# Row-straddling camera rover for wheat plots

**Who and why**
- A plant-breeding station's own technical team builds it for the station's trials.
- Plots are now photographed by hand, slowly and in changing sunlight.
- We need a self-driving robot that straddles a bed and photographs the crop from above and from both sides, in even, shaded light.

**Volume and cost**
- Five a year. A moderately priced tool: cost matters, but less than repair on site.

**What it must fit**
- Beds 1.1 m wide with 0.9 m aisles, wheat up to 1.2 m tall.
- Lenses at least 0.75 m above the tallest ears.
- A shed door 2.4 m wide and 2.9 m high, and a bay 2.0 m deep.
- The shed's 15% aluminium ramp.
- Three crop cameras, 59 x 41 x 35 mm, 1/4-20 thread; allow 0.2 kg each.
- Our 22.2 V, 5.7 Ah packs, 76 x 56 x 135 mm.
- Our computer, autopilot and marker-reading depth camera.

**Performance**
- Records at 0.2 to 0.5 m/s; never exceeds 1 m/s.
- One hour per charge at a mean draw of 130 W.
- Mass 70 kg.

**Environment and loads**
- Sun, dust, rain of 50 mm/h, soft soil.
- Works in gusts up to 6 m/s; otherwise it stays in the shed.
- A 250 N push on the frame at 1.1 m height, and a 150 N palm on the stop control.

**Safety and service**
- One stop control, within reach of the operator walking in the left aisle, cuts all power.
- It then stops within 0.6 m, even down the ramp, and stays there.
- Without power it can be pushed by hand on level ground.
- Packs are changed without tools.

## Design

## What the bed and the ramp ask

I size for 81 kg, above the target, because a tall frame with brakes and a cover will be hard to keep at 70.

- **Ramp:** 795 N x 0.148 = 118 N, plus about 16 N of rolling drag. On two wheels of 175 mm radius that is 12 N m each.
- **Parking on it:** 118 N x 0.175 m / 2 = 10 N m each.
- **Wheel load:** the drives put about 65% of the weight in front, so a front wheel carries about 250 N, and twice that in a rut.
- **Side wind at 6 m/s:** 22 Pa x 3.4 m² x 1.2 = 90 N, about 1.4 m up.

## A portal with its wheels in the aisles

| Choice | Taken | Alternative | Why it loses |
|---|---|---|---|
| Frame | Bolted 45 x 45 slotted aluminium, 1.27 kg/m | Welded 40 x 40 x 2 steel tube, 2.4 kg/m | 28.3 m weighs 68 kg against 36 |
| Drive | Two driven front wheels, two rear casters | Four driven wheels | Two more gearmotors add about 11 kg, and the wheels must scrub or steer |
| Wheel place | Outboard, 2,030 mm track | Under the posts | A 350 mm tyre would run into the low rail, whose underside is at 315 mm |
| Shade | 0.2 mm white film | 2 mm polycarbonate | The two sides alone weigh 16 kg against about 2 with battens |

The posts stand 1,500 mm apart inside, and the cross rails leave 2,000 mm beneath. Braces cut the upper corners, but still clear 1,745 mm above the bed's edge. The electronics boxes reach inward past the posts and leave 1,230 mm between them.

## Carrying an outboard wheel

The front wheel runs 242.5 mm outside the post's centre: 250 N x 0.2425 m = 61 N m. The weight of wheel, gearmotor and plate takes back 14, which leaves 47 N m. The low rail is an open section and would twist. A closed 45 x 45 x 4 tube therefore lies between the motor plate and the low rail. Two 3 mm fish plates, one on each side of the post, take the moment from the tube as a pull and a push: 47 N m / 0.045 m = 1.0 kN. In a rut it is 2.4 kN, against about 4.8 kN held by two screws. At the rear a caster carries about 145 N, 182.5 mm out when it is turned outward. That is 26 N m, so one gusset per post does the same job.

Two dowels in each motor plate, 107 mm apart, stand in the rail's slot and set the toe to about 0.1°.

The wheels run in the aisle where the operator walks, so a 6 mm guard hangs from each motor plate ahead of the tyre, 40 mm above the ground. At the foot of the ramp the ground rises 28 mm under it. Both drives at their peak can push it with 2 x 21 N m / 0.175 m = 240 N. Caught at its lower edge ahead of the tyre, that bends its 60 mm neck with 240 N x 0.216 m = 52 N m, or 144 MPa, and twists it at its outer end with 240 N x 0.158 m = 38 N m, or 56 MPa in shear. Together they come to about 173 MPa, against a yield of typically 190 but a minimum of 160, so the neck must be widened.

## Torque, bearings and brakes

Each wheel has a bought 24 V, 300 W worm gearmotor. It gives 0.61 N m x 30 x 0.8 = 14.6 N m against the ramp's 12. At the driver's 25 A limit it peaks at 21 N m, but a worm starting from rest gives only 0.9 x 30 x 0.64 = 17 N m.

The wheel overhangs two 6004 bearings. The nearer one sees 250 N x 143 / 56 = 640 N, or 1.3 kN in a rut, against a static rating of about 5 kN. The 17 mm shaft bends at its shoulder with 250 N x 55 mm, which is 29 MPa, or 57 in a rut; a notch factor of 2.5 makes that 143, against about 200 for endless turning.

The worm does not lock itself, so the motors have spring-applied brakes: 0.5 N m x 30 = 15 N m at the wheel against 10. A hand lever frees each brake for pushing. A switch beside the lever keeps the drives off while a brake is out of service.

## One stop, three packs

One pack feeds the electronics and two feed the drives. Each has a fused relay board. The latching stop button, 1.1 m up on the left front post, breaks all relay coils, and loss of power applies the brakes. A second loop drops both drives together if one drive pack fails, so that fault cannot slew the rover on one wheel.

There are no wheel encoders. The drivers regulate speed from the motors' back-EMF, and the depth camera closes the steering loop.

## A cover that is a sail

Holes in 0.2 mm film would tear, so each side film is heat-sealed to 1.5 mm battens along its rows of clips. In a 10 m/s gust I estimate 0.3 N/mm at the seam, or 1.5 MPa in the film. The most loaded edge clip serves 463 mm and takes 139 N; the batten's hole bears about 320 N.

The roof sags between its rails, so it needs drains. Four 10 mm holes under 5 mm of water pass about 210 l/h. Rain of 50 mm/h on 2.6 m² brings 130 l/h.

## Pieces

| Pieces | Material | Process, and what it asks |
|---|---|---|
| Posts, rails, outriggers, motor seats | 6063-T6 | Sawn and anodised; square cuts, no drilling |
| Braces | 6063-T6 | Mitred, counterbored for one screw at each end |
| Torsion tubes, gauge mast | 6063-T6 | Sawn and drilled |
| Fish plates, gussets, motor and caster plates | 6061-T6 | Laser-cut flat; dowel holes reamed in one set-up |
| Box panels, box plates, button plate, toe guards | 5052-H32 | Laser-cut; only the panels and the guards are bent, the guards as a left and a right one |
| Camera plates | 6061-T6 | Milled, with a recess that centres the adapter |
| Wheel hubs | C45 steel | Turned; bore, pilot and face in one chucking |
| Pack cradles | PETG | Printed on the floor, no supports |
| Film clips, spacers, washers | ASA | Printed solid |
| Films, battens, tapes | PP | Cut flat; one polymer, so they heat-seal |
| Relay boards | FR4 | Etched and soldered |

At five a year nothing repays a mould. Bought parts include the gearmotors, wheels, casters, 56 corner brackets, enclosures, drivers, converters and fasteners.

## Cables, assembly and service

Both motor drivers sit in the right box. The left motor's cable climbs the right front post, crosses above the crop and comes down the left one, in slot clips. A plug under each low rail frees its gearmotor.

The two side frames are built on trestles and joined by the cross rails. Braces, side rails and camera rail follow, then drives with their toe guards, casters, boxes, cameras and cables, then the film, with the wind gauge last. The slot nuts go in on the bench, since many slots are closed later. Hinged, latched doors and strapped packs need no tool.

## Check against the brief

| Target | Verdict |
|---|---|
| 1.1 m bed, 0.9 m aisles | Met: 1,230 mm at the boxes; nothing reaches beyond 1,060 mm from the centre |
| Lenses 0.75 m above 1.2 m wheat | Met: about 0.84 m |
| Door 2.4 x 2.9 m, bay 2.0 m | Met: 2.12 wide with casters turned out, 2.78 high at the wind gauge, 1.80 long |
| 70 kg | Missed: about 81 kg estimated |
| Cameras, 0.2 kg each | Met: each has a 1/4-20 adapter on a 6 mm plate, where 2 N x 68 mm makes under 1 MPa. One looks down and two look in from the sides; whether their lenses span the bed, 66° from above, has to be checked |
| Packs, computer, autopilot, depth camera | Met: all have places |
| 0.2 to 0.5 m/s, under 1 m/s | To be tested: capped at 0.7, about 0.85 expected down the ramp. A failed driver could still run its wheel at 145 rpm, or 2.7 m/s, so an overspeed cut-out in the drive loop must be added |
| One hour at 130 W | Met by calculation: electronics 127 Wh / 44 W, each drive 127 Wh / 43 W, both 2.9 h |
| 15% ramp | Torque met in still air: 12 N m against 17. A 6 m/s headwind on the skirts adds 22 Pa x 1.2 x 1.8 m² = 48 N, or 4 N m a wheel; that leaves only 1, so a higher gear ratio is needed. Grip to be tested wet: 130 N of pull on about 400 N of front load, but 180 on about 300 in that wind, so it must climb in reverse |
| Stop in 0.6 m, then hold | Brake torque for holding met; wet grip and distance to be tested, about 0.45 m expected nose first. A 6 m/s tailwind takes 48 of the 128 N that slow it and makes that about 0.6, so the ramp needs a lower speed cap. Backing down, 230 N of braking on 400 N of load may skid, so that must be barred |
| 6 m/s gusts | To be tested: about 130 N m against some 700 to tip it |
| Sun, dust, rain of 50 mm/h | Drains met by calculation; box seals to be tested. The brake lever's open slot under each motor still needs a boot; the control box runs about 15 K above the air, to be tested in full sun |
| Soft soil | To be tested, above all starting uphill |
| 250 N push | Met along the rover: 104 N m in a post, 24 MPa against a yield of 170; sideways sway to be tested |
| 150 N on the stop | Met: 6.8 N m in the 2 mm plate, 78 MPa against at least 160 |
| One stop in the left aisle | Met, but only 0.39 m of the aisle stays free beside a wheel; it is out of reach from the right. A low guard ahead of each drive tyre keeps feet from under it; before release the guard's ground clearance of 40 mm has to be tested on the ramp and in soft soil |
| Pushing by hand, packs without tools | Packs met; the effort of pushing against the worm gears to be tested |
| Even light | Missed in low sun: the ends are open below 1.9 m, so it enters. Each end must still get a roll-up curtain down to just above the ears, cut out round the depth camera's clamp and lead and the gauge mast's lower end. It has to be up on the ramp: at 6 m/s the pair adds 22 Pa x 1.2 x 2 x 1.68 m x 0.65 m = 58 N, or 5 N m a wheel, when a start there has only 1 to spare |
| Cost | Not costed; the parts have to be priced before release |

The extra 11 kg is the price of the brakes, the toe guards, the stiffened feet and a frame that comes apart with hand tools. Can the station live with 81 kg, or should I look for an extrusion of 0.92 kg/m instead of 1.27, which takes 10 kg off the 28.3 m, just short of the target, but whose greater sway must be tested first? There is no suspension, so the frame itself twists over ruts. The film makes wind the real limit: I expect a drive tyre to slip from about 8 m/s, and the rover could tip from about 12 if the leeward film adds a third to the drag. A wind gauge on the right front post therefore calls the operator by radio at 6 m/s, a quarter of that load, to bring it in. It stands 0.2 m above the roof, which may disturb the wind there, so before release its reading has to be compared with one taken in the open. The model still lacks the roll-up curtains at the ends: how they roll up and stay up, how their edges are held to the posts in a gust, and the shape of the cut-out have to be worked out.

design.py (build123d, millimetres) builds the pieces and their assembly, and ends with product, the parts list, where each made piece names the folder of its shop programs. Its other words: bodies: what moves as one, the first standing still; joins: how the copies of a body hold; joints: a tree, each at 0 in the pose drawn; after: joints that move first; holds_by: the pair that keeps a setting, or hand, or load; stops: copies that meet at the end of a range; couples: gears, screws, belts and cables; rolls: how it runs on the floor; cables: drawn only; order: each copy with the way it comes from, and how far; show: about six seconds of the product at work; along: threaded on before the wire is fixed; yearly: how many are made in a year; spec: the ratings, loads, sizes and flows of such a product; drives: what moves each axis; tools: tool points with their payload; unit: two parts of one bought reducer or screw. Part 1 of 4:

FILE: design.py
"""Row-straddling field phenotyping rover: a portal of slotted extrusions under white film, on two driven wheels and two casters.

x points to the rover's right, y forward and z up. Left comes before right in every list.
"""

import math

from build123d import *


SIDES = ENDS = BOTH = (-1, 1)
X, Y, Z = Vector(1, 0, 0), Vector(0, 1, 0), Vector(0, 0, 1)
STANDING = (Align.CENTER, Align.CENTER, Align.MIN)
HANGING = (Align.CENTER, Align.CENTER, Align.MAX)
CLEAR = {3: 3.4, 4: 4.5, 5: 5.5, 6: 6.6, 8: 9}  # clearance holes for metric screws
PITCH = {3: 0.5, 4: 0.7, 5: 0.8, 6: 1, 8: 1.25, 12: 1.75}

# Light 45 x 45 extrusion, with four 10 mm slots for M8 nuts
SECTION = 45
HALF = SECTION / 2
CORNER_R = 3
SLOT_W = 10.1  # the 10 slot is extruded 10 to 10.2
LIP, CHAMBER_W, WEB, WALL = 2.6, 20, 1.6, 1.4
CORE_D, CORE_BORE = 12.5, 8.5  # the bore is the tap size of M10
CAP_T, CAP_BARBS, BARB_L = 3, 3, 3

# Frame
POST_L, RAIL_L, OUTRIGGER_L, SEAT_L = 2200, 1500, 200, 90
BRACE_L, BRACE_ANGLE = 550, 45  # along its short side
BRACE_SEAT, BRACE_BORE = 12, 25  # counterbores for its two screws; their large washers bear on core and webs, with 97 MPa at most when tightened to 12 N m
FOOT_Z = 270  # underside of outriggers and motor seats
LOW_Z = FOOT_Z + SECTION  # underside of the low rails
POST_Z = LOW_Z + SECTION
TOP_Z = POST_Z + POST_L + CAP_T
CLEAR_Z = 2000  # clear height under the cross rails
ROOF_RAIL_Z = 2440  # underside of the top cross rails
INNER = END = RAIL_L / 2  # the posts' inner faces; the frame's ends
POST_X, OUTER = INNER + HALF, INNER + SECTION
POST_Y, POST_BACK = END - HALF, END - SECTION
FILM_X = OUTER + SECTION  # outer faces of the side rails
BRACKET_LEG, BRACKET_W, BRACKET_T, BRACKET_RIB = 42, 40, 5, 3
TAB_L, TAB_W, TAB_H, TAB_PITCH = 4, 9.8, 2, 30  # the tabs of a bracket stand in the slot, on both sides of its screw
# The wheels stand outboard of the posts. Plates carry each wheel's moment past the low rail's open section: 47 N m at a front post and 26 at a rear one, twice that in a rut.
FOOT_T, FOOT_W, FOOT_R = 3, 44, 6
FOOT_SCREWS, FOOT_TOP = (15, 70), 85  # above the post's end; the screws are tightened to 20 N m, and each holds 2.4 kN along its slot
GUSSET_SCREWS, GUSSET_L = (20, 110), 125  # along the outrigger, from the post's middle
RIVET_D, RIVET_HOLE, RIVET_PITCH = 4.8, 4.9, (20, 20)  # four blind rivets hold each fish plate to the torsion tube
NUT_W, NUT_T, NUT_NOSE = 17, 5.4, 9.6  # slot nuts
SLOT_NUTS = {8: (16, 0.5), 5: (10, 2.5)}  # length, and how far the nose lies under the face
LEAF_W, LEAF_T, LEAF_REACH = 5, 0.3, 3  # the spring that keeps a nut where it is put

# Film cover
# All sheets are cut flat and none is formed. The roof hangs into its sag, and the skirt's hem holds its even gathers; chance wrinkles are left off
# The side films are sealed to a batten along every row of clips, and the roof along both laps, so that the seam takes the film's pull and no hole in it does.
FILM_T = 0.2  # white polyolefin greenhouse film
BATTEN_T, TAPE_T = 1.5, 0.5  # battens are cut from stiff sheet of the film's own polymer; tapes and patches back the skirts' holes and the roof's middle
EDGE_W, ROW_W = 45, 35  # of both: along upright edges, along level rows
CLIP_D, CLIP_T, SPACER_D = 30, 3.6, 20
EYELET_D, SPIGOT_L, SPIGOT_PLAY = 10, 4, 0.2  # a clip's spigot lines its hole in film and batten
ROOF_L, ROOF_LAP = 1530, 65
ROOF_LEDGE, ROOF_SLOPE, ROOF_DIP, ROOF_SAG = 95, 80, 22, 5.5  # flat on the rails, then a slope at ROOF_DIP, then an arc from ROOF_SAG degrees to level
ROOF_CREST_R, ROOF_TROUGH_R, ROOF_MIDDLE = 30, 150, 80
ROOF_DROP = TOP_Z - ROOF_RAIL_Z - SECTION - CLIP_T  # its middle is clipped down on the top cross rails
ROOF_DRAINS = (-360, -180, 180, 360)  # open eyelets along the bottom of its sag, clear of the top camera; under 5 mm of water they pass 200 l/h, a rain of 80 mm/h
LAP_X = FILM_X + FILM_T + BATTEN_T  # its laps lie over the side films
SIDE_LEVELS = (CLEAR_Z + HALF, TOP_Z - HALF)
ROW_LEVELS = (LOW_Z + HALF, *SIDE_LEVELS)
SIDE_L, SIDE_BOTTOM, SIDE_TOP = RAIL_L, ROW_LEVELS[0] - ROW_W / 2, ROW_LEVELS[-1] + ROW_W / 2
SKIRT_W, SKIRT_BOTTOM, SKIRT_TOP = 1680, 1975, 2555
SKIRT_EAR, SKIRT_SHOULDER, SKIRT_SAG_Z = 750, (660, 2485), 2425  # its top edge hangs between the posts
PLEATS, PLEAT_PITCH, PLEAT_R, PLEAT_ANGLE, PLEAT_FLANK = 15, 95, 10, 40, 6
HEM_W, HEM_LAP = 1480, 20
HEM_RUNS = [(HEM_LAP + 3, -35, 20), (50, 170, 12), (15, 0, 0)]  # it flares out, and its edge is rolled under
ROW_CLIPS = [k * POST_Y / 2 for k in (-2, -1, 0, 1, 2)]  # along a side rail
POST_SPACERS = range(400, CLEAR_Z, 405)
SIDE_CLIPS = [(end * POST_Y, z) for end in ENDS for z in POST_SPACERS] + [(y, ROW_LEVELS[0]) for y in ROW_CLIPS[1:-1]]  # on spacers
SKIRT_LEVELS, SKIRT_PATCH_X = (CLEAR_Z + HALF, 2275, 2530), 3.5 * PLEAT_PITCH  # clips on the posts, and on the cross rail
SKIRT_CLIPS = [(side * x, z) for side in SIDES for x, z in (*[(POST_X, z) for z in SKIRT_LEVELS], (SKIRT_PATCH_X, SKIRT_LEVELS[0]))]

# Drive wheels: 3.25-8 tyres
TYRE_D, TYRE_W, RIM_D, RIM_T = 350, 85, 203, 1.5
AXLE_Y, AXLE_Z, GEARBOX_X, WHEEL_X = 560, TYRE_D / 2, 900, 1015
PLATE_T = 8
MOUNT_Z = FOOT_Z - PLATE_T  # gearboxes and casters bolt to this level
MOTOR_PLATE_L, MOTOR_PLATE_BACK, MOTOR_PLATE_NECK, PLATE_R = 180, 60, 70, 10  # it runs forward to the frame's end
PLATE_WINDOW, PLATE_WINDOW_AT = (60, 95), (-65, 122)  # under the film
# A closed tube between plate and low rail takes the wheel's moment from the seat to the post's fish plates: 24 times as stiff in torsion as the rail
TUBE_FROM, TUBE_WALL = AXLE_Y + HALF, 4  # its top wall backs the rail's lips against the pull of the slot nuts
TUBE_L, TUBE_PLUG = END - TUBE_FROM, 8
TUBE_SCREWS_Y = (620, 670, POST_Y)  # up through plate and tube into the low rail; 6 N m each, which lips and tube bear
DOWEL_D, DOWEL_L, DOWELS_Y = 10, 55, (598, 705)  # m6, pressed in the plate; they stand in the low rail's slot, and set the toe within 0.1 degree
DOWEL_HOLE = 9.98  # a stock undersize reamer: the press alone keeps the upright dowels in the aluminium
SEAT_SCREWS = (18, 72)  # from the seat's inner end
SHOULDER = 60  # from the gearbox's middle to the shaft's shoulder
SHAFT_D, SHAFT_PLAY, SHAFT_NUT, SHAFT_THREAD = 17, 0.02, 12, 21
KEY_W, KEY_L, KEY_AT, KEY_SUNK, KEYWAY_TO = 6, 40, 28, 3.5, 11.3  # the wheelchair-type shaft of 17 takes a DIN 6885 A key of 6
HUB_D, HUB_L, HUB_FLANGE_D, HUB_FLANGE_T, HUB_PILOT_D, HUB_CHAMFER = 30, 62, 76, 8, 36, 0.5
HUB_FACE = WHEEL_X - GEARBOX_X - SHOULDER - RIM_T  # where the rim bears
WHEEL_BOLT, WHEEL_BOLTS, WHEEL_BOLT_R = 8, 4, 30
# A guard ahead of each drive tyre keeps feet from under it. Both drives at their peak push it with 240 N, which its neck bears with 160 MPa, bent and twisted
GUARD_T, GUARD_BEND, GUARD_FRONT, GUARD_FOOT = 6, 10, 11, 76  # its front face and the end of its foot, from the motor plate's front edge
GUARD_NECK, GUARD_ROOT, GUARD_TIP, GUARD_GAP = 60, 90, 50, 40  # the gap is over the ground, which rises 28 under it at the ramp's foot
GUARD_BOLTS_Y = (692, 728)

# Gearmotor: 24 V, 300 W, 4700 rpm, worm 30:1, spring-applied brake
RATIO, WORM_STARTS, WORM_MODULE, WORM_D = 30, 2, 1.25, 10  # a lead angle of 14 degrees
WORM_WHEEL_D = RATIO * WORM_STARTS * WORM_MODULE
WORM_Z = (WORM_D + WORM_WHEEL_D) / 2
CASE_W, CASE_R, CASE_BORE, CASE_FLANGE = 60, 52, 80, 62
CASE_TOP = MOUNT_Z - AXLE_Z
CASE_HOLES, CASE_PILOT_D, CASE_PIN_D, CASE_PINS = (42, 64), 25, 6, [(0, -32), (0, 32)]  # four M6 and two dowels in its top face
PIN_SLOT_L, PIN_SLOT_W = 8, CASE_PIN_D + 0.02  # the motor plate takes the front dowel in a slot, 6 +0.04/0 wide: it sets the toe, and leaves the dowels' distance free
COVER_T, COVER_SCREW_R = 5, 46
MOTOR_D, CAN_L, CAN_WALL, SHIELD_L, END_COVER_L = 82, 140, 4, 25, 36  # the can's wall carries the magnets' flux
STACK_D, STACK_FROM, STACK_TO, STACK_SLOTS, AIR_GAP = 58, 27, 97, 12, 0.8
COMMUTATOR_D, BRUSH_AT, TIE_R = 24, 132, 34
B608, B6201, B6004 = (8, 22, 7), (12, 32, 10), (20, 42, 12)  # bore, outside, width
OUTPUT_BEARING_AT, MAIN_BEARING_AT, END_BEARINGS_AT, SEAL_AT = 22, -12, (-99, 152), 39
# Three springs of 13 N squeeze the brake's disc: 0.5 N m. The coil frees it, and so does the lever, for pushing the rover by hand
BRAKE_D, BRAKE_BORE, BRAKE_DISC_D, BRAKE_FLAT, BRAKE_GAP, BRAKE_SCREW_R = 56, 16, 44, 3.3, 0.2, 24.5
BRAKE_AT = CAN_L + SHIELD_L
BRAKE_FLANGE_T, BRAKE_DISC_T, BRAKE_PLATE_T, BRAKE_MAGNET_T = 2, 3, 3, 14
BRAKE_DISC_AT = BRAKE_AT + BRAKE_FLANGE_T
BRAKE_PLATE_AT = BRAKE_DISC_AT + BRAKE_DISC_T
BRAKE_MAGNET_AT = BRAKE_PLATE_AT + BRAKE_PLATE_T + BRAKE_GAP
BRAKE_LEVER_AT = BRAKE_MAGNET_AT + BRAKE_MAGNET_T
BRAKE_COIL, BRAKE_POCKET = (24, 40, 11), (5, 10)  # bore, outside, depth; diameter, depth
LEVER_L, LEVER_W, LEVER_T, LEVER_SWING = 62, 10, 2, 30
LEVER_LUG, LEVER_LUG_AT = (8, 5), 20  # long, high; it holds the lever switch closed only while the brake is in service
LEVER_SWITCH, PLUNGER_OUT, PLUNGER_AT = (6.5, 12.8, 5.8), 1, 3  # a subminiature microswitch; its plunger as pressed, and from the switch's end

# Casters: 2.50-4 tyres
CASTER_X, TRAIL = 895, 60
CASTER_D, CASTER_W, CASTER_RIM_D = 210, 60, 102
CASTER_DROP = MOUNT_Z - CASTER_D / 2  # from its top plate to its axle
CASTER_TOP, CASTER_HOLES, CASTER_T = (100, 115), (70, 92), 4
FORK_W, CROWN_Z, CASTER_HUB_L = 80, -19, 60  # inside the legs
BALL_ROWS = [(30, -16, 16), (19, -26, 10)]  # radius, level, balls
BALL_D = 6
CASTER_PLATE, CASTER_PLATE_SCREWS, COUNTERSINK_D = (106, 120), 64, 18

# Electronics boxes; in a box u runs along the rail, v up and w toward the crop
BOX_L, BOX_H, BOX_D, LID_D, BOX_Y = 300, 200, 180, 30, 105
BOX_WALL, BOX_R, BOX_BOSS_H, GASKET_T, GASKET_GAP = 3, 12, 12, 3, 2
PILLARS, PILLAR_D, PLATE_SCREWS = (276, 176), 20, (234, 156)  # corner bosses take the panel's screws from behind
BACK_THREAD, BOSS_THREAD = 16, 9.5  # all blind, so that none passes the seal
# The lid is a door: two hinges at one end and two latches at the other, so that packs are changed without a tool
RIM_W = BOX_D - LID_D
DOOR_LUGS, DOOR_PIN_D, DOOR_PIN_L, DOOR_PIN_PRESS, DOOR_PLAY = (-55, 55), 3, 40, 0.03, 0.2
HINGE_OUT, HINGE_R, HINGE_W, DOOR_SWING = 7, 5, 20, 120
LATCH_OUT, LATCH_R, LATCH_W, LATCH_T, LATCH_SWING = 6, 4, 26, 3, 90
LATCH_BELOW, LEDGE_OUT, LEDGE_TOP = 30, 10, 8  # its pin under the rim; the ledge on the lid that it hooks over
LATCH_LAND, LEDGE_BEAD, LATCH_RAMP = 1, 0.5, (5.5, 3)  # the hook's nose bears just outside its pin, behind a bead on the ledge; long and high of its lead-in
SHEET_T, PANEL_T, BEND_R = 2, 2, 3
PANEL_L, PANEL_TOP, PANEL_FLANGE, PANEL_STEP, PANEL_SCREWS = 340, 230, 25, 8, 270
PANEL_WINDOW = (240, 150)  # behind the box
PANEL_BREAK = 0.3  # chamfer on both edges of its outline, which a hand meets at a change of packs
PANEL_BOTTOM = -BOX_H / 2 - SECTION
BOX_PLATE, BOX_PLATE_R = (254, 180), 6
DECK = BOX_BOSS_H + SHEET_T  # face of the box plate
STANDOFF_D, STANDOFF_L, CLINCH_D, BOARD_T = 4.2, 10, 5.4, 1.6
BOARD_W = BOX_BOSS_H + STANDOFF_L  # underside of the boards
PACK, PACK_SOCKET = (76, 56, 135), (28, 0, 125)
CRADLE_H, CRADLE_WALL, CRADLE_PLAY, CRADLE_EAR, CRADLE_SCREWS = 80, 3, 0.4, 4, 80
STRAP_W, STRAP_T = 20, 1.5
SWITCH_BOARD, SWITCH_HOLES, BOARD_HOLE_D, BOARD_R = (80, 56), (71, 47), 3.2, 2
SWITCH_IN, SWITCH_OUT, SWITCH_STOP, SWITCH_BRAKE = (-32, 0, 17), (32, 0, 17), (-10, -23, 9), (26, -23, 9)  # mouths of its sockets
FUSE_AT, FUSE_PEG, FUSE_PEG_D = (-22.5, 13), (6.4, -1.25), 2.4  # blade fuse holder
XT60_PITCH = 7.2
DRIVER, DRIVER_HOLES = (60, 80), (52, 72)
DRIVER_IN, DRIVER_OUT, DRIVER_SIGNAL = (10, 31, 15), (-10, 31, 15), (-8, -35, 10)
CONVERTER, CONVERTER_SCREWS, CONVERTER_END = (54, 24), [(-14, -8), (14, 8)], (22, 0, 12)
COMPUTER, COMPUTER_HOLES, COMPUTER_PORTS, COMPUTER_PORT_Z = (105, 105, 65), (85, 85), (5, 25, 42), 50
AUTOPILOT, RECEIVER, FOAM_T = (84, 44, 14), (26, 46, 12), 3
AUTOPILOT_PORTS = {"power": (-30, 14), "radio": (-30, -14), "link": (14, 14), "out": (30, -10), "sense": (30, 2)}
STRIP, STRIP_SCREWS, STRIP_WAYS, STRIP_PITCH = (16, 124, 15), 114, 14, 7  # terminal strips
MAIN_AT, MAIN_PLATE_D = (25, 70), 75  # the main switch: u and w on the left box's top wall
STOP_HOLE, STOP_THREAD, LEGEND_D, LEGEND_T, STOP_BLOCK = 22.3, 22, 60, 1.5, (30, 36, 40)
# The stop and start buttons face the aisle, ahead of the left front post and clear of the film
STATION, STATION_LID, STATION_R, STATION_SCREWS, STATION_THREAD = (80, 130, 55), 15, 6, (66, 116), 12
STATION_Y, STATION_Z, BUTTON_PITCH, STATION_GLAND_W, STATION_PLATE_SCREWS = 795, 1100, 56, 22, 90
# Side, u, v and turn of each part on the box plates
CRADLES_AT = [(-1, -84, 20, 0), (1, 60, 43, 90), (1, 60, -43, -90)]
SWITCHES_AT = [(-1, -66, -59, 0), (1, -17, 43, -90), (1, -17, -43, -90)]
DRIVERS_AT = [(1, -78, 43, 0), (1, -78, -43, 0)]
CONVERTERS_AT = [(-1, -9, 40, 0), (-1, -9, 72, 0)]
STRIPS_AT = [(-1, 119, 0, 0), (1, -119, 0, 0)]
COMPUTER_AT, AUTOPILOT_AT, RECEIVER_AT = (-1, 55, -35, 0), (-1, 66, 50, 0), (-1, -20, -4, 0)
# Side, u, w and thread of the glands in the boxes' floors
GLANDS_AT = {"control out": (-1, 115, 90, 12), "buttons": (-1, 45, 135, 12), "cameras": (-1, 115, 125, 16), "usb": (-1, 80, 112, 20),
             "control in": (1, -117, 95, 12), "left motor": (1, -88, 122, 16), "right motor": (1, -88, 80, 16)}
USB_LEAD_D, USB_SEAL_D, USB_SEAL_L = 6.5, 16, 10  # its plugs, 14 across their corners, pass the bare gland; a slit seal then closes on the lead

# Cameras
CAMERA = (59, 35, 41)
CAMERA_PLATE_L, CAMERA_PLATE_W, CAMERA_PLATE_T, CAMERA_PLATE_R, CAMERA_PLATE_SCREWS = 115, 40, 6, 5, 25
ADAPTER_AT, ADAPTER_D, ADAPTER_T, ADAPTER_SCREWS, ADAPTER_SUNK, ADAPTER_PLAY = 68, 34, 11, 22, 1, 0.2
TRIPOD_D, TRIPOD_PITCH, TRIPOD_L = 6.35, 1.27, 5  # 1/4-20 camera thread
LENS_OFFSET = CAMERA_PLATE_T - ADAPTER_SUNK + ADAPTER_T + CAMERA[2] / 2
CAMERA_TILT = 35  # of the side cameras, from straight down
CAMERA_RAIL_X = -LENS_OFFSET - HALF
DEPTH_CAMERA, CLAMP_Z, CLAMP_REACH = (90, 25, 25), 1350, (50, 125)

# Wind gauge: its cups turn 0.2 m above the roof
MAST_W, MAST_WALL, MAST_L, MAST_FROM, MAST_SCREWS = 15, 1.5, 860, 1840, (20, 100)
MAST_OFF, MAST_SPACER_D = 25, 16  # spacers hold the mast clear of the skirt and its clips
GAUGE_FOOT, GAUGE_SCREWS, GAUGE_THREAD = (MAST_W, 12, 40), (10, 30), 11  # the screws lie below the mast's top

# Cable clips, and where each cable lies across them
CLIP_ROOM, CLIP_RISE = (39, 9), 6.5
POST_CLIPS, CROSS_CLIPS, RAIL_CLIPS, LOW_CLIP = range(600, 1900, 300), range(-560, 561, 280), (250, 500), 540
PLUG_Y, PLUG_L, PLUG_D, PLUG_RISE = 230, 100, 26, 16  # a plug under each low rail frees its gearmotor
LANES = {"motor": -15, "buttons": -8.2, "control": -2.4, "left": 2.6, "top": 6.4, "right": 10.2, "usb": 15.5}

# Standard fasteners: head across, head high, key
CAP_HEAD = {5: (8.5, 5, 4), 6: (10, 6, 5), 8: (13, 8, 6)}
BUTTON_HEAD = {4: (7.6, 2.2, 2.5), 5: (9.5, 2.75, 3), 8: (14, 4.4, 5)}
SUNK_HEAD = {8: (17.92, 4.96, 5)}
PAN_HEAD = {3: (5.6, 2.4), 4: (8, 3.1)}
HEX = {8: (13, 5.3, 6.8, 9.2), 12: (18, 7.5, 10.8, 14.4)}  # across flats, bolt head, nut, nut with its ring
WASHER = {12: (13, 24, 2.5)}
LARGE_WASHER = {5: (5.3, 15, 1.2), 8: (8.4, 24, 2)}  # ISO 7093
LOCK_WASHER = {6: (6.5, 10.8, 1.8), 8: (8.7, 13.5, 2.5)}  # DIN 25201 wedge-locking pairs
GLAND = {12: (15, 16.8, 22, 6.5), 16: (19, 21.3, 25, 10), 20: (24, 26.5, 29, 14.5)}  # across flats, cap, height, bore
GLAND_NUT = {12: 17, 16: 22, 20: 26}  # across flats
GLAND_PITCH, GLAND_NUT_T = 1.5, 4.5


def sin(angle):
    return math.sin(math.radians(angle))


def cos(angle):
    return math.cos(math.radians(angle))


def corners(size):
    """The four holes of a rectangular pattern."""
    return [(a * size[0] / 2, b * size[1] / 2) for a in BOTH for b in BOTH]


def half_section(*points):
    """The sketch of a round piece: radius and height."""
    with BuildSketch(Plane.XZ) as sketch:
        Polygon(*points, align=None)
    return sketch.sketch


# ---------------------------------------------------------------- frame


def profile():
    """The extrusion's section: four slots, four hollow corners and a round core on diagonal webs."""
    skew = WEB / 2 / sin(45)
    void = HALF - CHAMBER_W / 2 - 2 * WALL
    with BuildSketch() as sketch:
        RectangleRounded(SECTION, SECTION, CORNER_R)
        with PolarLocations(0, 4):
            Polygon((HALF, SLOT_W / 2), (HALF - LIP, SLOT_W / 2), (HALF - LIP, CHAMBER_W / 2), (CHAMBER_W / 2 + skew, CHAMBER_W / 2), (skew, 0),
                    (CHAMBER_W / 2 + skew, -CHAMBER_W / 2), (HALF - LIP, -CHAMBER_W / 2), (HALF - LIP, -SLOT_W / 2), (HALF, -SLOT_W / 2), align=None, mode=Mode.SUBTRACT)
        Circle(CORE_D / 2)
        Circle(CORE_BORE / 2, mode=Mode.SUBTRACT)
        with Locations(*corners([SECTION - 2 * WALL - void] * 2)):
            RectangleRounded(void, void, CORNER_R - WALL, mode=Mode.SUBTRACT)
    return sketch.sketch


def member(length):
    """A sawn length along z."""
    with BuildPart() as part:
        extrude(profile(), length)
    return part.part


def make_post():
    return member(POST_L)


def make_rail():
    return member(RAIL_L)


def make_outrigger():
    return member(OUTRIGGER_L)


def make_motor_seat():
    return member(SEAT_L)


def mitre(end):
    """The plane of a brace's end, its normal pointing into the brace; the long side is +x."""
    return Plane((0, 0, end * (BRACE_L + SECTION) / 2), x_dir=Y, z_dir=(sin(BRACE_ANGLE), 0, -end * cos(BRACE_ANGLE)))


def brace_seat(end):
    """Where a brace's washer bears: parallel to the mitre, and centred on the core."""
    return Plane(mitre(end).origin - Z * end * BRACE_SEAT / cos(BRACE_ANGLE), x_dir=Y, z_dir=mitre(end).z_dir)


def make_brace():
    with BuildPart() as part:
        extrude(profile(), BRACE_L / 2 + 2 * SECTION, both=True)
        for end in ENDS:
            split(bisect_by=mitre(end), keep=Keep.TOP)
            with BuildSketch(brace_seat(end)):
                Circle(CLEAR[8] / 2)
            extrude(amount=-BRACE_SEAT - 1, mode=Mode.SUBTRACT)
            with BuildSketch(brace_seat(end)):
                Circle(BRACE_BORE / 2)
            extrude(amount=SECTION, mode=Mode.SUBTRACT)
    return part.part


def fish_plate_rivets():
    """The origin lies in the middle of the post's end, and y points up."""
    return [(x, FOOT_Z + HALF - POST_Z + y) for x, y in corners(RIVET_PITCH)]


def fish_plate_holes():
    """For the post's screws, and for the film spacer that stands between them."""
    return [(0, y, CLEAR[8]) for y in FOOT_SCREWS] + [(0, POST_SPACERS[0] - POST_Z, SPACER_D + 2)]


def make_fish_plate():
    """One on each side of a front post: the pair takes the torsion tube's moment as a pull and a push of 1 kN."""
    bottom = FOOT_Z + 1 - POST_Z
    with BuildPart() as part:
        with BuildSketch():
            with Locations((0, (FOOT_TOP + bottom) / 2)):
                RectangleRounded(FOOT_W, FOOT_TOP - bottom, FOOT_R)
            for x, y, d in fish_plate_holes():
                with Locations((x, y)):
                    Circle(d / 2, mode=Mode.SUBTRACT)
            with Locations(*fish_plate_rivets()):
                Circle(RIVET_HOLE / 2, mode=Mode.SUBTRACT)
        extrude(amount=FOOT_T)
    return part.part


def gusset_screws():
    """The origin lies in the middle of the post's end; x points outboard and y up."""
    return [(0, y) for y in FOOT_SCREWS] + [(x, FOOT_Z + HALF - POST_Z) for x in GUSSET_SCREWS]


def make_foot_gusset():
    """Ties the back of a rear post to its outrigger, and closes the low rail's end. The left one is the same plate turned over."""
    edge, level = FOOT_W / 2, FOOT_Z + HALF - POST_Z
    with BuildPart() as part:
        with BuildSketch() as sketch:
            Polygon((-edge, FOOT_TOP), (-edge, level - edge), (GUSSET_L, level - edge), (GUSSET_L, level + edge), (edge, level + edge), (edge, FOOT_TOP), align=None)
            fillet(sketch.vertices(), FOOT_R)
            with Locations(*gusset_screws()):
                Circle(CLEAR[8] / 2, mode=Mode.SUBTRACT)
        extrude(amount=FOOT_T)
    return part.part


def bracket(*tab_turns):
    """Die-cast corner bracket: one leg along x, one along z. Each leg's tabs lie along it (0) or across it (90)."""
    leg, t = BRACKET_LEG, BRACKET_T
    legs = (Pos(HALF, 0, 0), Pos(0, 0, HALF) * Rot(0, 90, 0))
    with BuildPart() as part:
        with BuildSketch(Plane.XZ):
            Polygon((0, 0), (leg, 0), (leg, t), (t, leg), (0, leg), align=None)
        extrude(amount=BRACKET_W / 2, both=True)
        with Locations((t, 0, t)):
            Box(leg, BRACKET_W - 2 * BRACKET_RIB, leg, align=(Align.MIN, Align.CENTER, Align.MIN), mode=Mode.SUBTRACT)
        with Locations(*legs):
            Cylinder(CLEAR[8] / 2, t, align=STANDING, mode=Mode.SUBTRACT)
        for face, turn in zip(legs, tab_turns):
            with BuildSketch(Plane(face * Rot(0, 0, turn))), GridLocations(TAB_PITCH, 0, 2, 1):
                Rectangle(TAB_L, TAB_W)
            extrude(amount=-TAB_H, taper=10)
    return part.part


def make_bracket():
    return bracket(0, 0)


def make_cross_bracket():
    return bracket(0, 90)


def make_plain_bracket():
    return bracket()


def slot_foot(sunk=0.5):
    """The section of what slides in a slot, under the face z = 0."""
    with BuildSketch(Plane.YZ) as sketch:
        with Locations((0, -LIP - NUT_T / 2)):
            Rectangle(NUT_W, NUT_T)
        chamfer(sketch.vertices().group_by(Axis.Y)[0], 1.5)
        with Locations((0, -LIP / 2 - sunk)):
            Rectangle(NUT_NOSE, LIP)
    return sketch.sketch


def make_slot_nut(d):
    """Its leaf spring, 1.5 higher when free, bears on the core and holds the nut against the lips, in an upright slot too."""
    (length, sunk), back, core = SLOT_NUTS[d], -LIP - NUT_T, CORE_D / 2 - HALF
    root = length / 2 - 1
    leaf = [(root, back), (root + LEAF_REACH - 1, core + 1), (root + LEAF_REACH, core), (root + LEAF_REACH + 1, core + 1)]
    with BuildPart() as part:
        extrude(slot_foot(sunk), length / 2, both=True)
        Hole(d / 2)
        with BuildSketch(Plane.XZ):
            Polygon(*leaf, *[(x + LEAF_T * out, z + LEAF_T * up) for (x, z), (out, up) in zip(leaf, ((1, 0), (1, 0.4), (0, 1.4), (-0.7, 0.7)))][::-1], align=None)
        extrude(amount=LEAF_W / 2, both=True)
    return part.part


def make_end_cap():
    """Its barbs, 0.5 larger when free, are drawn as the core squeezes them"""
    tip = CORE_BORE / 2 + 0.04
    barbs = [point for k in range(CAP_BARBS) for point in ((tip, -k * BARB_L), (tip, -k * BARB_L - 1), (tip - 0.7, -(k + 1) * BARB_L))]
    with BuildPart() as part:
        with BuildSketch():
            RectangleRounded(SECTION, SECTION, CORNER_R)
        extrude(amount=CAP_T)
        chamfer(part.edges().group_by(Axis.Z)[-1], 1)
        revolve(half_section((0, 0), *barbs, (0, -CAP_BARBS * BARB_L)), Axis.Z)
    return part.part


def make_cable_clip():
    """A slot foot with a tie round the cables, drawn as one"""
    wide, high = CLIP_ROOM
    with BuildPart() as part:
        with BuildSketch(Plane.YZ):
            with Locations((0, CLIP_RISE)):
                RectangleRounded(wide + 4, high + 4, 3)
                RectangleRounded(wide, high, 1, mode=Mode.SUBTRACT)
            Rectangle(NUT_NOSE, 2)
        extrude(amount=5, both=True)
        extrude(slot_foot(), 5, both=True)
    return part.part


def make_motor_plug():
    """Keyed plug and socket for motor and brake, screwed together and lying in their slot clip"""
    end, body = PLUG_L / 2, PLUG_D / 2 - 2
    with BuildPart() as part:
        with BuildSketch(Plane.XZ), Locations((0, PLUG_RISE)):
            Polygon((-end, 0), (-end, 7), (12 - end, body), (10, body), (10, PLUG_D / 2), (26, PLUG_D / 2), (26, body), (end - 12, body), (end, 7), (end, 0), align=None)
        revolve(axis=Axis((0, 0, PLUG_RISE), X))
        with BuildSketch(Plane.YZ):
            with Locations((0, PLUG_RISE)):
                Circle(body + 2)
            with Locations((0, PLUG_RISE / 2 - 1)):
                Rectangle(NUT_NOSE, PLUG_RISE)
        extrude(amount=8, both=True)
        extrude(slot_foot(), 8, both=True)
    return part.part


# ---------------------------------------------------------------- film


def folded(runs, start=(0, 0), heading=0):
    """The section of a film whose underside runs from start: (straight, bend to the left, inner radius), ..."""
    faces = []
    for offset in (0, FILM_T):
        way, edges = heading, []
        at = Vector(*start) + Vector(-sin(way), cos(way)) * offset
        for straight, angle, radius in runs:
            edges.append(Edge.make_line(at, at + Vector(cos(way), sin(way)) * straight))
            if angle:
                reach = radius + (FILM_T - offset if angle > 0 else offset)
                edges.append(JernArc(edges[-1] @ 1, (cos(way), sin(way)), reach, angle).edge())
            at, way = edges[-1] @ 1, way + angle
        faces.append(edges)
    under, over = faces
    with BuildSketch() as sketch:
        with BuildLine():
            add(under + over)
            Line(under[0] @ 0, over[0] @ 0)
            Line(under[-1] @ 1, over[-1] @ 1)
        make_face()
    return sketch.sketch


def film_sheet(size, middle, holes, thickness):
    """A flat sheet or tape on z = 0, with holes for the clips."""
    with BuildPart() as part:
        with BuildSketch():
            with Locations(middle):
                Rectangle(*size)
            with Locations(*holes):
                Circle(EYELET_D / 2, mode=Mode.SUBTRACT)
        extrude(amount=thickness)
    return part.part


def make_side_film():
    holes = SIDE_CLIPS + [(y, z) for y in ROW_CLIPS for z in SIDE_LEVELS]
    return film_sheet((SIDE_L, SIDE_TOP - SIDE_BOTTOM), (0, (SIDE_TOP + SIDE_BOTTOM) / 2), holes, FILM_T)


def edge_strip(bottom, top, levels, thickness):
    return film_sheet((EDGE_W, top - bottom), (0, (top + bottom) / 2), [(0, z) for z in levels], thickness)


def make_upright_batten():
    return edge_strip(SIDE_BOTTOM, SIDE_TOP, (*POST_SPACERS, *SIDE_LEVELS), BATTEN_T)


def make_skirt_tape():
    return edge_strip(SKIRT_BOTTOM, SKIRT_TOP, SKIRT_LEVELS, TAPE_T)


def make_level_batten():
    return film_sheet((SIDE_L - 2 * EDGE_W, ROW_W), (0, 0), [(y, 0) for y in ROW_CLIPS[1:-1]], BATTEN_T)


def make_roof_batten():
    return film_sheet((ROOF_L, ROW_W), (0, 0), [(y, 0) for y in ROW_CLIPS], BATTEN_T)


def make_film_patch():
    return film_sheet((EDGE_W, EDGE_W), (0, 0), [(0, 0)], TAPE_T)


def skirt_runs():
    """Across the skirt: a margin, then its gathers with a flat between each two."""
    width = 2 * (2 * PLEAT_R + FILM_T) * sin(PLEAT_ANGLE) + 2 * PLEAT_FLANK * cos(PLEAT_ANGLE)
    margin = (SKIRT_W - (PLEATS - 1) * PLEAT_PITCH - width) / 2
    gather = lambda flat: [(flat, PLEAT_ANGLE, PLEAT_R), (PLEAT_FLANK, -2 * PLEAT_ANGLE, PLEAT_R), (PLEAT_FLANK, PLEAT_ANGLE, PLEAT_R)]
    return gather(margin) + gather(PLEAT_PITCH - width) * (PLEATS - 1) + [(margin, 0, 0)]


def skirt_outline():
    x, z = SKIRT_SHOULDER
    with BuildSketch() as sketch:
        with BuildLine():
            Polyline((-x, z), (-SKIRT_EAR, SKIRT_TOP), (-SKIRT_W / 2, SKIRT_TOP), (-SKIRT_W / 2, SKIRT_BOTTOM), (SKIRT_W / 2, SKIRT_BOTTOM), (SKIRT_W / 2, SKIRT_TOP), (SKIRT_EAR, SKIRT_TOP), (x, z))
            ThreePointArc((x, z), (0, SKIRT_SAG_Z), (-x, z))
        make_face()
        with Locations(*SKIRT_CLIPS):
            Circle(EYELET_D / 2, mode=Mode.SUBTRACT)
    return sketch.sketch


def make_skirt():
    with BuildPart() as part:
        extrude(Plane.XZ * folded(skirt_runs(), (-SKIRT_W / 2, 0)), SKIRT_TOP + 1, dir=Y)
        extrude(skirt_outline(), 2 * PLEAT_R, both=True, mode=Mode.INTERSECT)
    return part.part


def make_skirt_hem():
    """Runs along z; its lap starts at the origin and points along x."""
    with BuildPart() as part:
        extrude(folded(HEM_RUNS), HEM_W / 2, both=True)
    return part.part


def roof_runs():
    """Up one lap, over the rail, down into the sag, and the same again backward."""
    corner, trough = CORNER_R + FILM_T / 2, ROOF_TROUGH_R + FILM_T
    span = LAP_X - corner - ROOF_LEDGE - ROOF_MIDDLE / 2 - ROOF_CREST_R * sin(ROOF_DIP) - ROOF_SLOPE * cos(ROOF_DIP) - trough * (sin(ROOF_DIP) - sin(ROOF_SAG))
    drop = ROOF_DROP - ROOF_CREST_R * (1 - cos(ROOF_DIP)) - ROOF_SLOPE * sin(ROOF_DIP) - trough * (cos(ROOF_SAG) - cos(ROOF_DIP))
    belly = (span * sin(ROOF_SAG) - drop * cos(ROOF_SAG)) / (1 - cos(ROOF_SAG))
    straights = [ROOF_LAP - corner, ROOF_LEDGE, ROOF_SLOPE, (span - belly * sin(ROOF_SAG)) / cos(ROOF_SAG)]
    bends = [(-90, corner), (-ROOF_DIP, ROOF_CREST_R), (ROOF_DIP - ROOF_SAG, ROOF_TROUGH_R), (ROOF_SAG, belly - FILM_T)]
    return [(straight, *bend) for straight, bend in zip(straights + [ROOF_MIDDLE] + straights[::-1], bends + bends[::-1] + [(0, 0)])]


def make_roof_film():
    """The origin lies level with the top of the side rails."""
    with BuildPart() as part:
        extrude(Plane.XZ * folded(roof_runs(), (-LAP_X, -ROOF_LAP), 90), ROOF_L / 2, both=True)
        for side in SIDES:
            with BuildSketch(Plane.YZ.offset(side * LAP_X)), Locations(*[(y, -HALF) for y in ROW_CLIPS]):
                Circle(EYELET_D / 2)
            extrude(amount=1, both=True, mode=Mode.SUBTRACT)
        with Locations(*[(0, y, -ROOF_DROP) for y in (-POST_Y, *ROOF_DRAINS, POST_Y)]):
            Cylinder(EYELET_D / 2, 2, mode=Mode.SUBTRACT)
    return part.part


def make_film_clip():
    """Its outer face is z = 0; the spigot passes the film, into a slot, a spacer or a washer."""
    with BuildPart() as part:
        Cylinder(CLIP_D / 2, CLIP_T, align=STANDING)
        chamfer(part.edges().group_by(Axis.Z)[0], 0.6)
        Cylinder((EYELET_D - SPIGOT_PLAY) / 2, CLIP_T + SPIGOT_L, align=STANDING)
        chamfer(part.edges().group_by(Axis.Z)[-1], 0.4)
        Hole(CLEAR[5] / 2)
    return part.part


def make_skirt_washer():
    return ring(EYELET_D, CLIP_D, CLIP_T)


def make_film_spacer():
    """Holds the side film off the posts and the low rail; its foot is z = 0."""
    flare = (CLIP_D - SPACER_D) / 2
    with BuildPart() as part:
        revolve(half_section((0, 0), (SPACER_D / 2, 0), (SPACER_D / 2, SECTION - CLIP_T - flare), (CLIP_D / 2, SECTION - CLIP_T), (CLIP_D / 2, SECTION), (0, SECTION)), Axis.Z)
        with Locations((0, 0, SECTION)):
            CounterBoreHole(CLEAR[5] / 2, EYELET_D / 2, SPIGOT_L)
    return part.part


# ---------------------------------------------------------------- drive wheels


def motor_plate_holes():
    """Place and diameter; the origin lies over the middle of the gearbox, x points outboard and y forward."""
    screws = [(INNER + x, AXLE_Y) for x in SEAT_SCREWS] + [(POST_X, y) for y in TUBE_SCREWS_Y] + [(OUTER + HALF, TUBE_FROM + HALF)] + [(GEARBOX_X, y) for y in GUARD_BOLTS_Y]
    return [(x - GEARBOX_X, y - AXLE_Y, CLEAR[8]) for x, y in screws] + [(x, y, CLEAR[6]) for x, y in corners(CASE_HOLES)] + [(0, 0, CASE_PILOT_D + 0.6)]


def motor_plate_fits():
    """Reamed holes: for the dowels into the low rail, and for the gearbox's rear dowel."""
    return [(POST_X - GEARBOX_X, y - AXLE_Y, DOWEL_HOLE) for y in DOWELS_Y] + [(*CASE_PINS[0], CASE_PIN_D)]


def make_motor_plate():
    """The left one is the same plate turned over."""
    inner, front = INNER - GEARBOX_X, END - AXLE_Y
    with BuildPart() as part:
        with BuildSketch() as sketch:
            Polygon((inner, front), (inner, -MOTOR_PLATE_NECK / 2), (inner + SEAT_L, -MOTOR_PLATE_BACK), (inner + MOTOR_PLATE_L, -MOTOR_PLATE_BACK), (inner + MOTOR_PLATE_L, front), align=None)
            fillet(sketch.vertices(), PLATE_R)
            with Locations(PLATE_WINDOW_AT):
                RectangleRounded(*PLATE_WINDOW, PLATE_R, mode=Mode.SUBTRACT)
            for x, y, d in motor_plate_holes() + motor_plate_fits():
                with Locations((x, y)):
                    Circle(d / 2, mode=Mode.SUBTRACT)
            with Locations(CASE_PINS[1]):
                SlotOverall(PIN_SLOT_L, PIN_SLOT_W, rotation=90, mode=Mode.SUBTRACT)
        extrude(amount=PLATE_T)
    return part.part


def tube_holes():
    """From the seat's end, and diameter."""
    return [(y - TUBE_FROM, CLEAR[8]) for y in TUBE_SCREWS_Y] + [(y - TUBE_FROM, DOWEL_D + 0.5) for y in DOWELS_Y]


def tube_rivets():
    """Through both side walls, under the post: from the middle of the wall, and from the seat's end."""
    return [(up, POST_Y - TUBE_FROM + along) for along, up in corners(RIVET_PITCH)]


def make_torsion_tube():
    with BuildPart() as part:
        with BuildSketch():
            Rectangle(SECTION, SECTION)
            Rectangle(SECTION - 2 * TUBE_WALL, SECTION - 2 * TUBE_WALL, mode=Mode.SUBTRACT)
        extrude(amount=TUBE_L)
        for z, d in tube_holes():
            with Locations((0, 0, z)):
                Cylinder(d / 2, SECTION, rotation=(90, 0, 0), mode=Mode.SUBTRACT)
        with BuildSketch(Plane.YZ), Locations(*tube_rivets()):
            Circle(RIVET_HOLE / 2)
        extrude(amount=HALF, both=True, mode=Mode.SUBTRACT)
    return part.part


def make_tube_cap():
    """Its ribs, 0.5 larger when free, are drawn as the tube squeezes them"""
    plug = SECTION - 2 * TUBE_WALL + 0.08
    with BuildPart() as part:
        Box(SECTION, SECTION, CAP_T, align=STANDING)
        chamfer(part.edges().group_by(Axis.Z)[-1], 1)
        with BuildSketch():
            RectangleRounded(plug, plug, CORNER_R)
            RectangleRounded(plug - 4, plug - 4, 1, mode=Mode.SUBTRACT)
        extrude(amount=-TUBE_PLUG)
        chamfer(part.faces().sort_by(Axis.Z)[0].outer_wire().edges(), 1)
    return part.part


def toe_guard(side):
    """The origin lies under the middle of its foot, at the motor plate's front edge."""
    edge, outer, bottom = GUARD_NECK / 2, WHEEL_X + TYRE_W / 2 - GEARBOX_X, GUARD_GAP - MOUNT_Z
    back = GUARD_FRONT - GUARD_T
    with BuildPart() as part:
        with BuildSketch(Plane.YZ) as section:
            Polygon((-GUARD_FOOT, 0), (-GUARD_FOOT, -GUARD_T), (back, -GUARD_T), (back, 2 * bottom), (GUARD_FRONT, 2 * bottom), (GUARD_FRONT, 0), align=None)
            fillet(section.vertices().group_by(Axis.X)[1].sort_by(Axis.Y)[-1:], GUARD_BEND)
            fillet(section.vertices().group_by(Axis.X)[-1].sort_by(Axis.Y)[-1:], GUARD_BEND + GUARD_T)
        extrude(amount=2 * outer, both=True)
        with BuildSketch(Plane.XZ) as outline:
            Polygon(*[(side * x, z) for x, z in ((-edge, 2 * PLATE_R), (-edge, bottom), (outer, bottom), (outer, bottom + GUARD_TIP), (edge, bottom + GUARD_ROOT), (edge, 2 * PLATE_R))], align=None)
            fillet(outline.vertices(), PLATE_R)
        extrude(amount=2 * GUARD_FOOT, both=True, mode=Mode.INTERSECT)
        with Locations(*[(0, y - END, 0) for y in GUARD_BOLTS_Y]):
            Cylinder(CLEAR[8] / 2, 4 * GUARD_T, mode=Mode.SUBTRACT)
    return part.part


def make_left_toe_guard():
    return toe_guard(-1)


def make_right_toe_guard():
    return toe_guard(1)


def make_wheel_hub():
    """z = 0 bears on the shaft's shoulder."""
    c, back = HUB_CHAMFER, HUB_FACE - HUB_FLANGE_T
    bore, barrel, flange, pilot = SHAFT_D / 2, HUB_D / 2, HUB_FLANGE_D / 2, HUB_PILOT_D / 2
    with BuildPart() as part:
        revolve(half_section((bore, c), (bore + c, 0), (barrel - c, 0), (barrel, c), (barrel, back - 3), (barrel + 3, back), (flange - c, back), (flange, back + c), (flange, HUB_FACE - c),
                             (flange - c, HUB_FACE), (pilot, HUB_FACE), (pilot, HUB_L - 2 * c), (pilot - 2 * c, HUB_L), (bore + c, HUB_L), (bore, HUB_L - c)), Axis.Z)
        Box(KEYWAY_TO, KEY_W, HUB_L, align=(Align.MIN, Align.CENTER, Align.MIN), mode=Mode.SUBTRACT)
        with PolarLocations(WHEEL_BOLT_R, WHEEL_BOLTS, 45):
            Hole(WHEEL_BOLT / 2)
    return part.part


def make_shaft_key():
    """Lies along z, and stands from the floor of its keyway toward +x."""
    with BuildPart() as part:
        with BuildSketch(Plane.YZ):
            SlotOverall(KEY_L, KEY_W, rotation=90)
        extrude(amount=KEY_W)
    return part.part


def bead(rim_d, width):
    """Where a tyre lies in its rim: the heel and the top of the flange."""
    return (rim_d / 2, 0.3 * width), (rim_d / 2 + 0.12 * width, 0.36 * width)


def tyre(d, width, rim_d, wall, lugs):
    """A hollow tyre about z, with two grooves round its crown and notched shoulders. Its inner tube is left out"""
    heel, flange = bead(rim_d, width)
    waist, shoulder = ((d + rim_d) / 4, width / 2), (d / 2 - 0.1 * width, 0.33 * width)
    below = lambda point: (point[0], -point[1])
    with BuildPart() as part:
        with BuildSketch(Plane.XZ):
            with BuildLine():
                Polyline(below(flange), below(heel), heel, flange)
                ThreePointArc(flange, waist, shoulder)
                ThreePointArc(shoulder, (d / 2, 0), below(shoulder))
                ThreePointArc(below(shoulder), below(waist), below(flange))
            make_face()
            with Locations((waist[0] - wall / 2, 0)):
                Ellipse((d - rim_d) / 4 - wall, width / 2 - wall, mode=Mode.SUBTRACT)
            with Locations((rim_d / 2, 0)):
                Rectangle(width / 2, 2 * (heel[1] - wall), mode=Mode.SUBTRACT)
            with Locations((d / 2, -0.12 * width), (d / 2, 0.12 * width)):
                Rectangle(wall + 1, wall / 2, mode=Mode.SUBTRACT)
        revolve(axis=Axis.Z)
        for side in BOTH:
            with Locations((0, 0, side * shoulder[1])), PolarLocations(shoulder[0] + 0.05 * width, lugs, side * 90 / lugs):
                Box(0.16 * width, wall, 0.3 * width, rotation=(0, -side * 35, 0), mode=Mode.SUBTRACT)
    return part.part


def rim_section(rim_d, width, inner):
    """Two pressed halves, back to back, from the radius inner outward."""
    (seat, heel), (top, flare) = bead(rim_d, width)
    t = RIM_T
    half = [(inner, t), (seat - t, t), (seat - t, heel + t), (top - t, flare + t), (top - t, flare + 3 * t), (top, flare + 3 * t), (top, flare), (seat, heel)]
    return half_section(*half, *[(r, -z) for r, z in half[::-1]])


def make_drive_tyre():
    return tyre(TYRE_D, TYRE_W, RIM_D, 7, 28)


def make_drive_rim():
    with BuildPart() as part:
        revolve(rim_section(RIM_D, TYRE_W, HUB_PILOT_D / 2 + 0.1), Axis.Z)
        with PolarLocations(WHEEL_BOLT_R, WHEEL_BOLTS, 45):
            Hole(CLEAR[WHEEL_BOLT] / 2)
        with PolarLocations(RIM_D / 3, 6, 30):
            Hole(15)
        with Locations(Pos(RIM_D / 2 - 1, 0, 14) * Rot(0, -90, 0)):
            Cylinder(4, 24, align=STANDING)  # valve
    return part.part


# ---------------------------------------------------------------- gearmotor


def make_gear_case():
    """x is the output axis; the motor bolts to its flange at -y. It takes the output on either side."""
    worm = Plane((0, -CASE_FLANGE, WORM_Z), x_dir=X, z_dir=-Y)
    with BuildPart() as part:
        with BuildSketch(Plane.YZ):
            Circle(CASE_R)
        extrude(amount=CASE_W / 2, both=True)
        with Locations(worm):
            Cylinder(23, CASE_FLANGE + CASE_R, align=HANGING)
            Cylinder(MOTOR_D / 2, 8, align=HANGING)
        with Locations((0, 0, CASE_TOP)):
            Box(CASE_W, CASE_HOLES[1] + 18, 6, align=HANGING)
            Box(8, CASE_HOLES[1] + 18, CASE_TOP - WORM_Z, align=HANGING)
            Cylinder(CASE_PILOT_D / 2, 5, align=STANDING)
            with Locations(*CASE_PINS):
                Cylinder(CASE_PIN_D / 2 - 0.01, 5, align=STANDING)
            with Locations(*corners(CASE_HOLES)):
                Cylinder(8, CASE_TOP - CASE_R / 2, align=HANGING)
                Cylinder(3, 16, align=HANGING, mode=Mode.SUBTRACT)
        chamfer(part.edges().group_by(Axis.Z)[-1], 1)
        Cylinder(CASE_BORE / 2, CASE_W, rotation=(0, 90, 0), mode=Mode.SUBTRACT)
        far, near = END_BEARINGS_AT[0], MAIN_BEARING_AT
        worm_room = half_section((0, 0), (0, far - 1), (8, far - 1), (8, far), (B608[1] / 2, far), (B608[1] / 2, far + B608[2]), (12, far + B608[2]), (12, near), (B6201[1] / 2, near), (B6201[1] / 2, 0))
        revolve(worm.location * worm_room, Axis(worm.origin, worm.z_dir), mode=Mode.SUBTRACT)
        with Locations(worm), Locations((0, TIE_R), (0, -TIE_R)):
            Cylinder(2.5, 7, align=HANGING, mode=Mode.SUBTRACT)
        for side in SIDES:
            with Locations(Plane.YZ.offset(side * CASE_W / 2)), PolarLocations(COVER_SCREW_R, 3, 30):
                Cylinder(2.5, 20, mode=Mode.SUBTRACT)
    return part.part


def gear_cover(open_end):
    """About the output axis, z = 0 in the middle of the case."""
    face, seat, back = CASE_W / 2, B6004[1] / 2, OUTPUT_BEARING_AT + B6004[2]
    end = [(25, SEAL_AT + 8), (16, SEAL_AT + 8), (16, back + 1)] if open_end else [(25, back + 6), (0, back + 6), (0, back + 1)]
    with BuildPart() as part:
        revolve(half_section((seat, OUTPUT_BEARING_AT), (25, OUTPUT_BEARING_AT), (26, face), (CASE_BORE / 2 - 3, face), (CASE_BORE / 2 - 3, face - 4), (CASE_BORE / 2, face - 4), (CASE_BORE / 2, face),
                             (CASE_R, face), (CASE_R, face + COVER_T), (28, face + COVER_T), *end, (18, back + 1), (18, back), (seat, back)), Axis.Z)
        with PolarLocations(COVER_SCREW_R, 3, 30):
            Hole(CLEAR[5] / 2)
    return part.part


def make_output_cover():
    return gear_cover(True)


def make_blind_cover():
    return gear_cover(False)


def ring(bore, outside, width):
    with BuildPart() as part:
        Cylinder(outside / 2, width, align=STANDING)
        Hole(bore / 2)
    return part.part


def make_inner_ring(bore, outside, width):
    return ring(bore, bore + 0.32 * (outside - bore), width)

def make_outer_ring(bore, outside, width):
    """Drawn as one with the balls and seals"""
    race, inside = outside / 2 - 0.16 * (outside - bore), bore / 2 + 0.16 * (outside - bore) + 0.05
    with BuildPart() as part:
        revolve(half_section((inside, 0.5), (race, 0.5), (race, 0), (outside / 2, 0), (outside / 2, width), (race, width), (race, width - 0.5), (inside, width - 0.5)), Axis.Z)
    return part.part


def make_lip_seal():
    with BuildPart() as part:
        revolve(half_section((16, 0), (16, 7), (11, 7), (B6004[0] / 2 + 0.02, 2), (11.5, 1), (12.5, 5), (14.5, 5), (14.5, 0)), Axis.Z)
    return part.part


def make_output_shaft():
    journal, end, tip = B6004[0] / 2, SHOULDER + HUB_L - 1, SHOULDER + HUB_L - 1 + SHAFT_THREAD
    seat, back = (SHAFT_D - SHAFT_PLAY) / 2, -OUTPUT_BEARING_AT - B6004[2]
    with BuildPart() as part:
        revolve(half_section((0, back), (journal, back), (journal, -OUTPUT_BEARING_AT), (13, -OUTPUT_BEARING_AT), (13, OUTPUT_BEARING_AT), (journal, OUTPUT_BEARING_AT), (journal, SHOULDER), (seat, SHOULDER),
                             (seat, end - 1), (seat - 1, end), (SHAFT_NUT / 2, end), (SHAFT_NUT / 2, tip - 1), (SHAFT_NUT / 2 - 1, tip), (0, tip)), Axis.Z)
        with BuildSketch(Plane.YZ.offset(SHAFT_D / 2 - KEY_SUNK)), Locations((0, SHOULDER + KEY_AT)):
            SlotOverall(KEY_L, KEY_W, rotation=90)
        extrude(amount=KEY_W, mode=Mode.SUBTRACT)
    return part.part


def make_worm_wheel():
    """Drawn to its pitch circle"""
    half = [(13, 12), (17, 12), (17, 3), (32, 3), (32, 6), (WORM_WHEEL_D / 2 - 0.2, 6)]
    with BuildPart() as part:
        revolve(half_section(*half, *[(r, -z) for r, z in half[::-1]]), Axis.Z)
    return part.part


def make_worm_shaft():
    """The motor's parts lie along z, from the gear case's flange. The worm is drawn to its pitch circle"""
    (far, rear), small, main, worm = END_BEARINGS_AT, B608[0] / 2, B6201[0] / 2, WORM_D / 2 - 0.2
    with BuildPart() as part:
        revolve(half_section((0, far), (small, far), (small, far + B608[2]), (main, far + B608[2]), (main, -CASE_FLANGE - 20), (worm, -CASE_FLANGE - 17), (worm, -CASE_FLANGE + 17), (8, -CASE_FLANGE + 20),
                             (8, MAIN_BEARING_AT), (main, MAIN_BEARING_AT), (main, rear), (small, rear), (small, BRAKE_MAGNET_AT), (0, BRAKE_MAGNET_AT)), Axis.Z)
        with Locations((BRAKE_FLAT + small, 0, BRAKE_AT)):
            Box(2 * small, 2 * small, BRAKE_MAGNET_T, align=STANDING, mode=Mode.SUBTRACT)
    return part.part


def stack_slots():
    with BuildSketch() as sketch:
        with PolarLocations(0, STACK_SLOTS):
            Polygon((13, -1.3), (25, -4), (25, 4), (13, 1.3), align=None)
    return sketch.sketch


def make_armature():
    with BuildPart() as part:
        with BuildSketch(Plane.XY.offset(STACK_FROM)):
            Circle(STACK_D / 2)
            Circle(B6201[0] / 2, mode=Mode.SUBTRACT)
            add(stack_slots(), mode=Mode.SUBTRACT)
            with PolarLocations(STACK_D / 2, STACK_SLOTS):
                Rectangle(10, 2, mode=Mode.SUBTRACT)
        extrude(amount=STACK_TO - STACK_FROM)
    return part.part


def make_armature_winding():
    with BuildPart() as part:
        extrude(Plane.XY.offset(STACK_FROM) * stack_slots(), STACK_TO - STACK_FROM, dir=Z)
        for z, way in ((STACK_FROM, -1), (STACK_TO, 1)):
            revolve(half_section((9, z), (26, z), (26, z + way * 10), (20, z + way * 18), (9, z + way * 18)), Axis.Z)
    return part.part


def make_commutator():
    with BuildPart() as part:
        revolve(half_section((B6201[0] / 2, STACK_TO + 18), (15, STACK_TO + 18), (15, STACK_TO + 23), (COMMUTATOR_D / 2, STACK_TO + 23), (COMMUTATOR_D / 2, CAN_L), (B6201[0] / 2, CAN_L)), Axis.Z)
        with Locations((0, 0, STACK_TO + 18)), PolarLocations(COMMUTATOR_D / 2 + 1, STACK_SLOTS, 15):
            Box(5, 0.8, CAN_L, align=STANDING, mode=Mode.SUBTRACT)
    return part.part


def make_motor_can():
    return ring(MOTOR_D - 2 * CAN_WALL, MOTOR_D, CAN_L)


def make_motor_magnet():
    with BuildPart() as part:
        inner, outer = STACK_D / 2 + AIR_GAP, MOTOR_D / 2 - CAN_WALL
        with BuildSketch(Plane.XZ.rotated((0, 0, -65))):
            Polygon((inner, STACK_FROM - 3), (outer, STACK_FROM - 3), (outer, STACK_TO + 3), (inner, STACK_TO + 3), align=None)
        revolve(axis=Axis.Z, revolution_arc=130)
    return part.part


def make_end_shield():
    """Carries the rear bearing, the two brush boxes and the brake."""
    seat, back = END_BEARINGS_AT[1], CAN_L + SHIELD_L
    with BuildPart() as part:
        revolve(half_section((MOTOR_D / 2, CAN_L), (MOTOR_D / 2, back), (5, back), (5, seat + 8), (8, seat + 8), (8, seat + B608[2]), (B608[1] / 2, seat + B608[2]), (B608[1] / 2, seat - 2),
                             (15, seat - 2), (15, back - 5), (29, back - 5), (29, CAN_L)), Axis.Z)
        with Locations((0, 0, BRUSH_AT)), PolarLocations(25, 2):
            Box(23, 12, 2 * (CAN_L - BRUSH_AT))
            with Locations((-2, 0)):
                Box(23, 8, 10, mode=Mode.SUBTRACT)
        with Locations((0, 0, back)):
            with PolarLocations(TIE_R, 4):
                Cylinder(2.5, SHIELD_L, align=HANGING, mode=Mode.SUBTRACT)
            with PolarLocations(BRAKE_SCREW_R, 3, 90):
                Cylinder(1.5, 5, align=HANGING, mode=Mode.SUBTRACT)
    return part.part


def make_motor_brush():
    """With its spring behind it."""
    with BuildPart() as part:
        with Locations((COMMUTATOR_D / 2 + 6, 0, BRUSH_AT)):
            Box(16, 7.9, 9.9)
            Cylinder(3, 16.5, rotation=(0, 90, 0), align=STANDING)
        Cylinder(COMMUTATOR_D / 2 + 0.02, 2 * CAN_L, align=STANDING, mode=Mode.SUBTRACT)
    return part.part


def make_tie_bolt():
    top = CAN_L + SHIELD_L
    with BuildPart() as part:
        revolve(half_section((0, -6), (2.5, -6), (2.5, top), (4, top), (4, top + 3), (0, top + 3)), Axis.Z)
    return part.part


def brake_ring(start, thickness, hole):
    """A steel ring of the brake, with the holes for its three screws."""
    with BuildPart() as part:
        with BuildSketch(Plane.XY.offset(start)):
            Circle(BRAKE_D / 2)
            Circle(BRAKE_BORE / 2, mode=Mode.SUBTRACT)
            with PolarLocations(BRAKE_SCREW_R, 3, 90):
                Circle(hole / 2, mode=Mode.SUBTRACT)
        extrude(amount=thickness)
    return part.part


def make_brake_flange():
    return brake_ring(BRAKE_AT, BRAKE_FLANGE_T, 3)
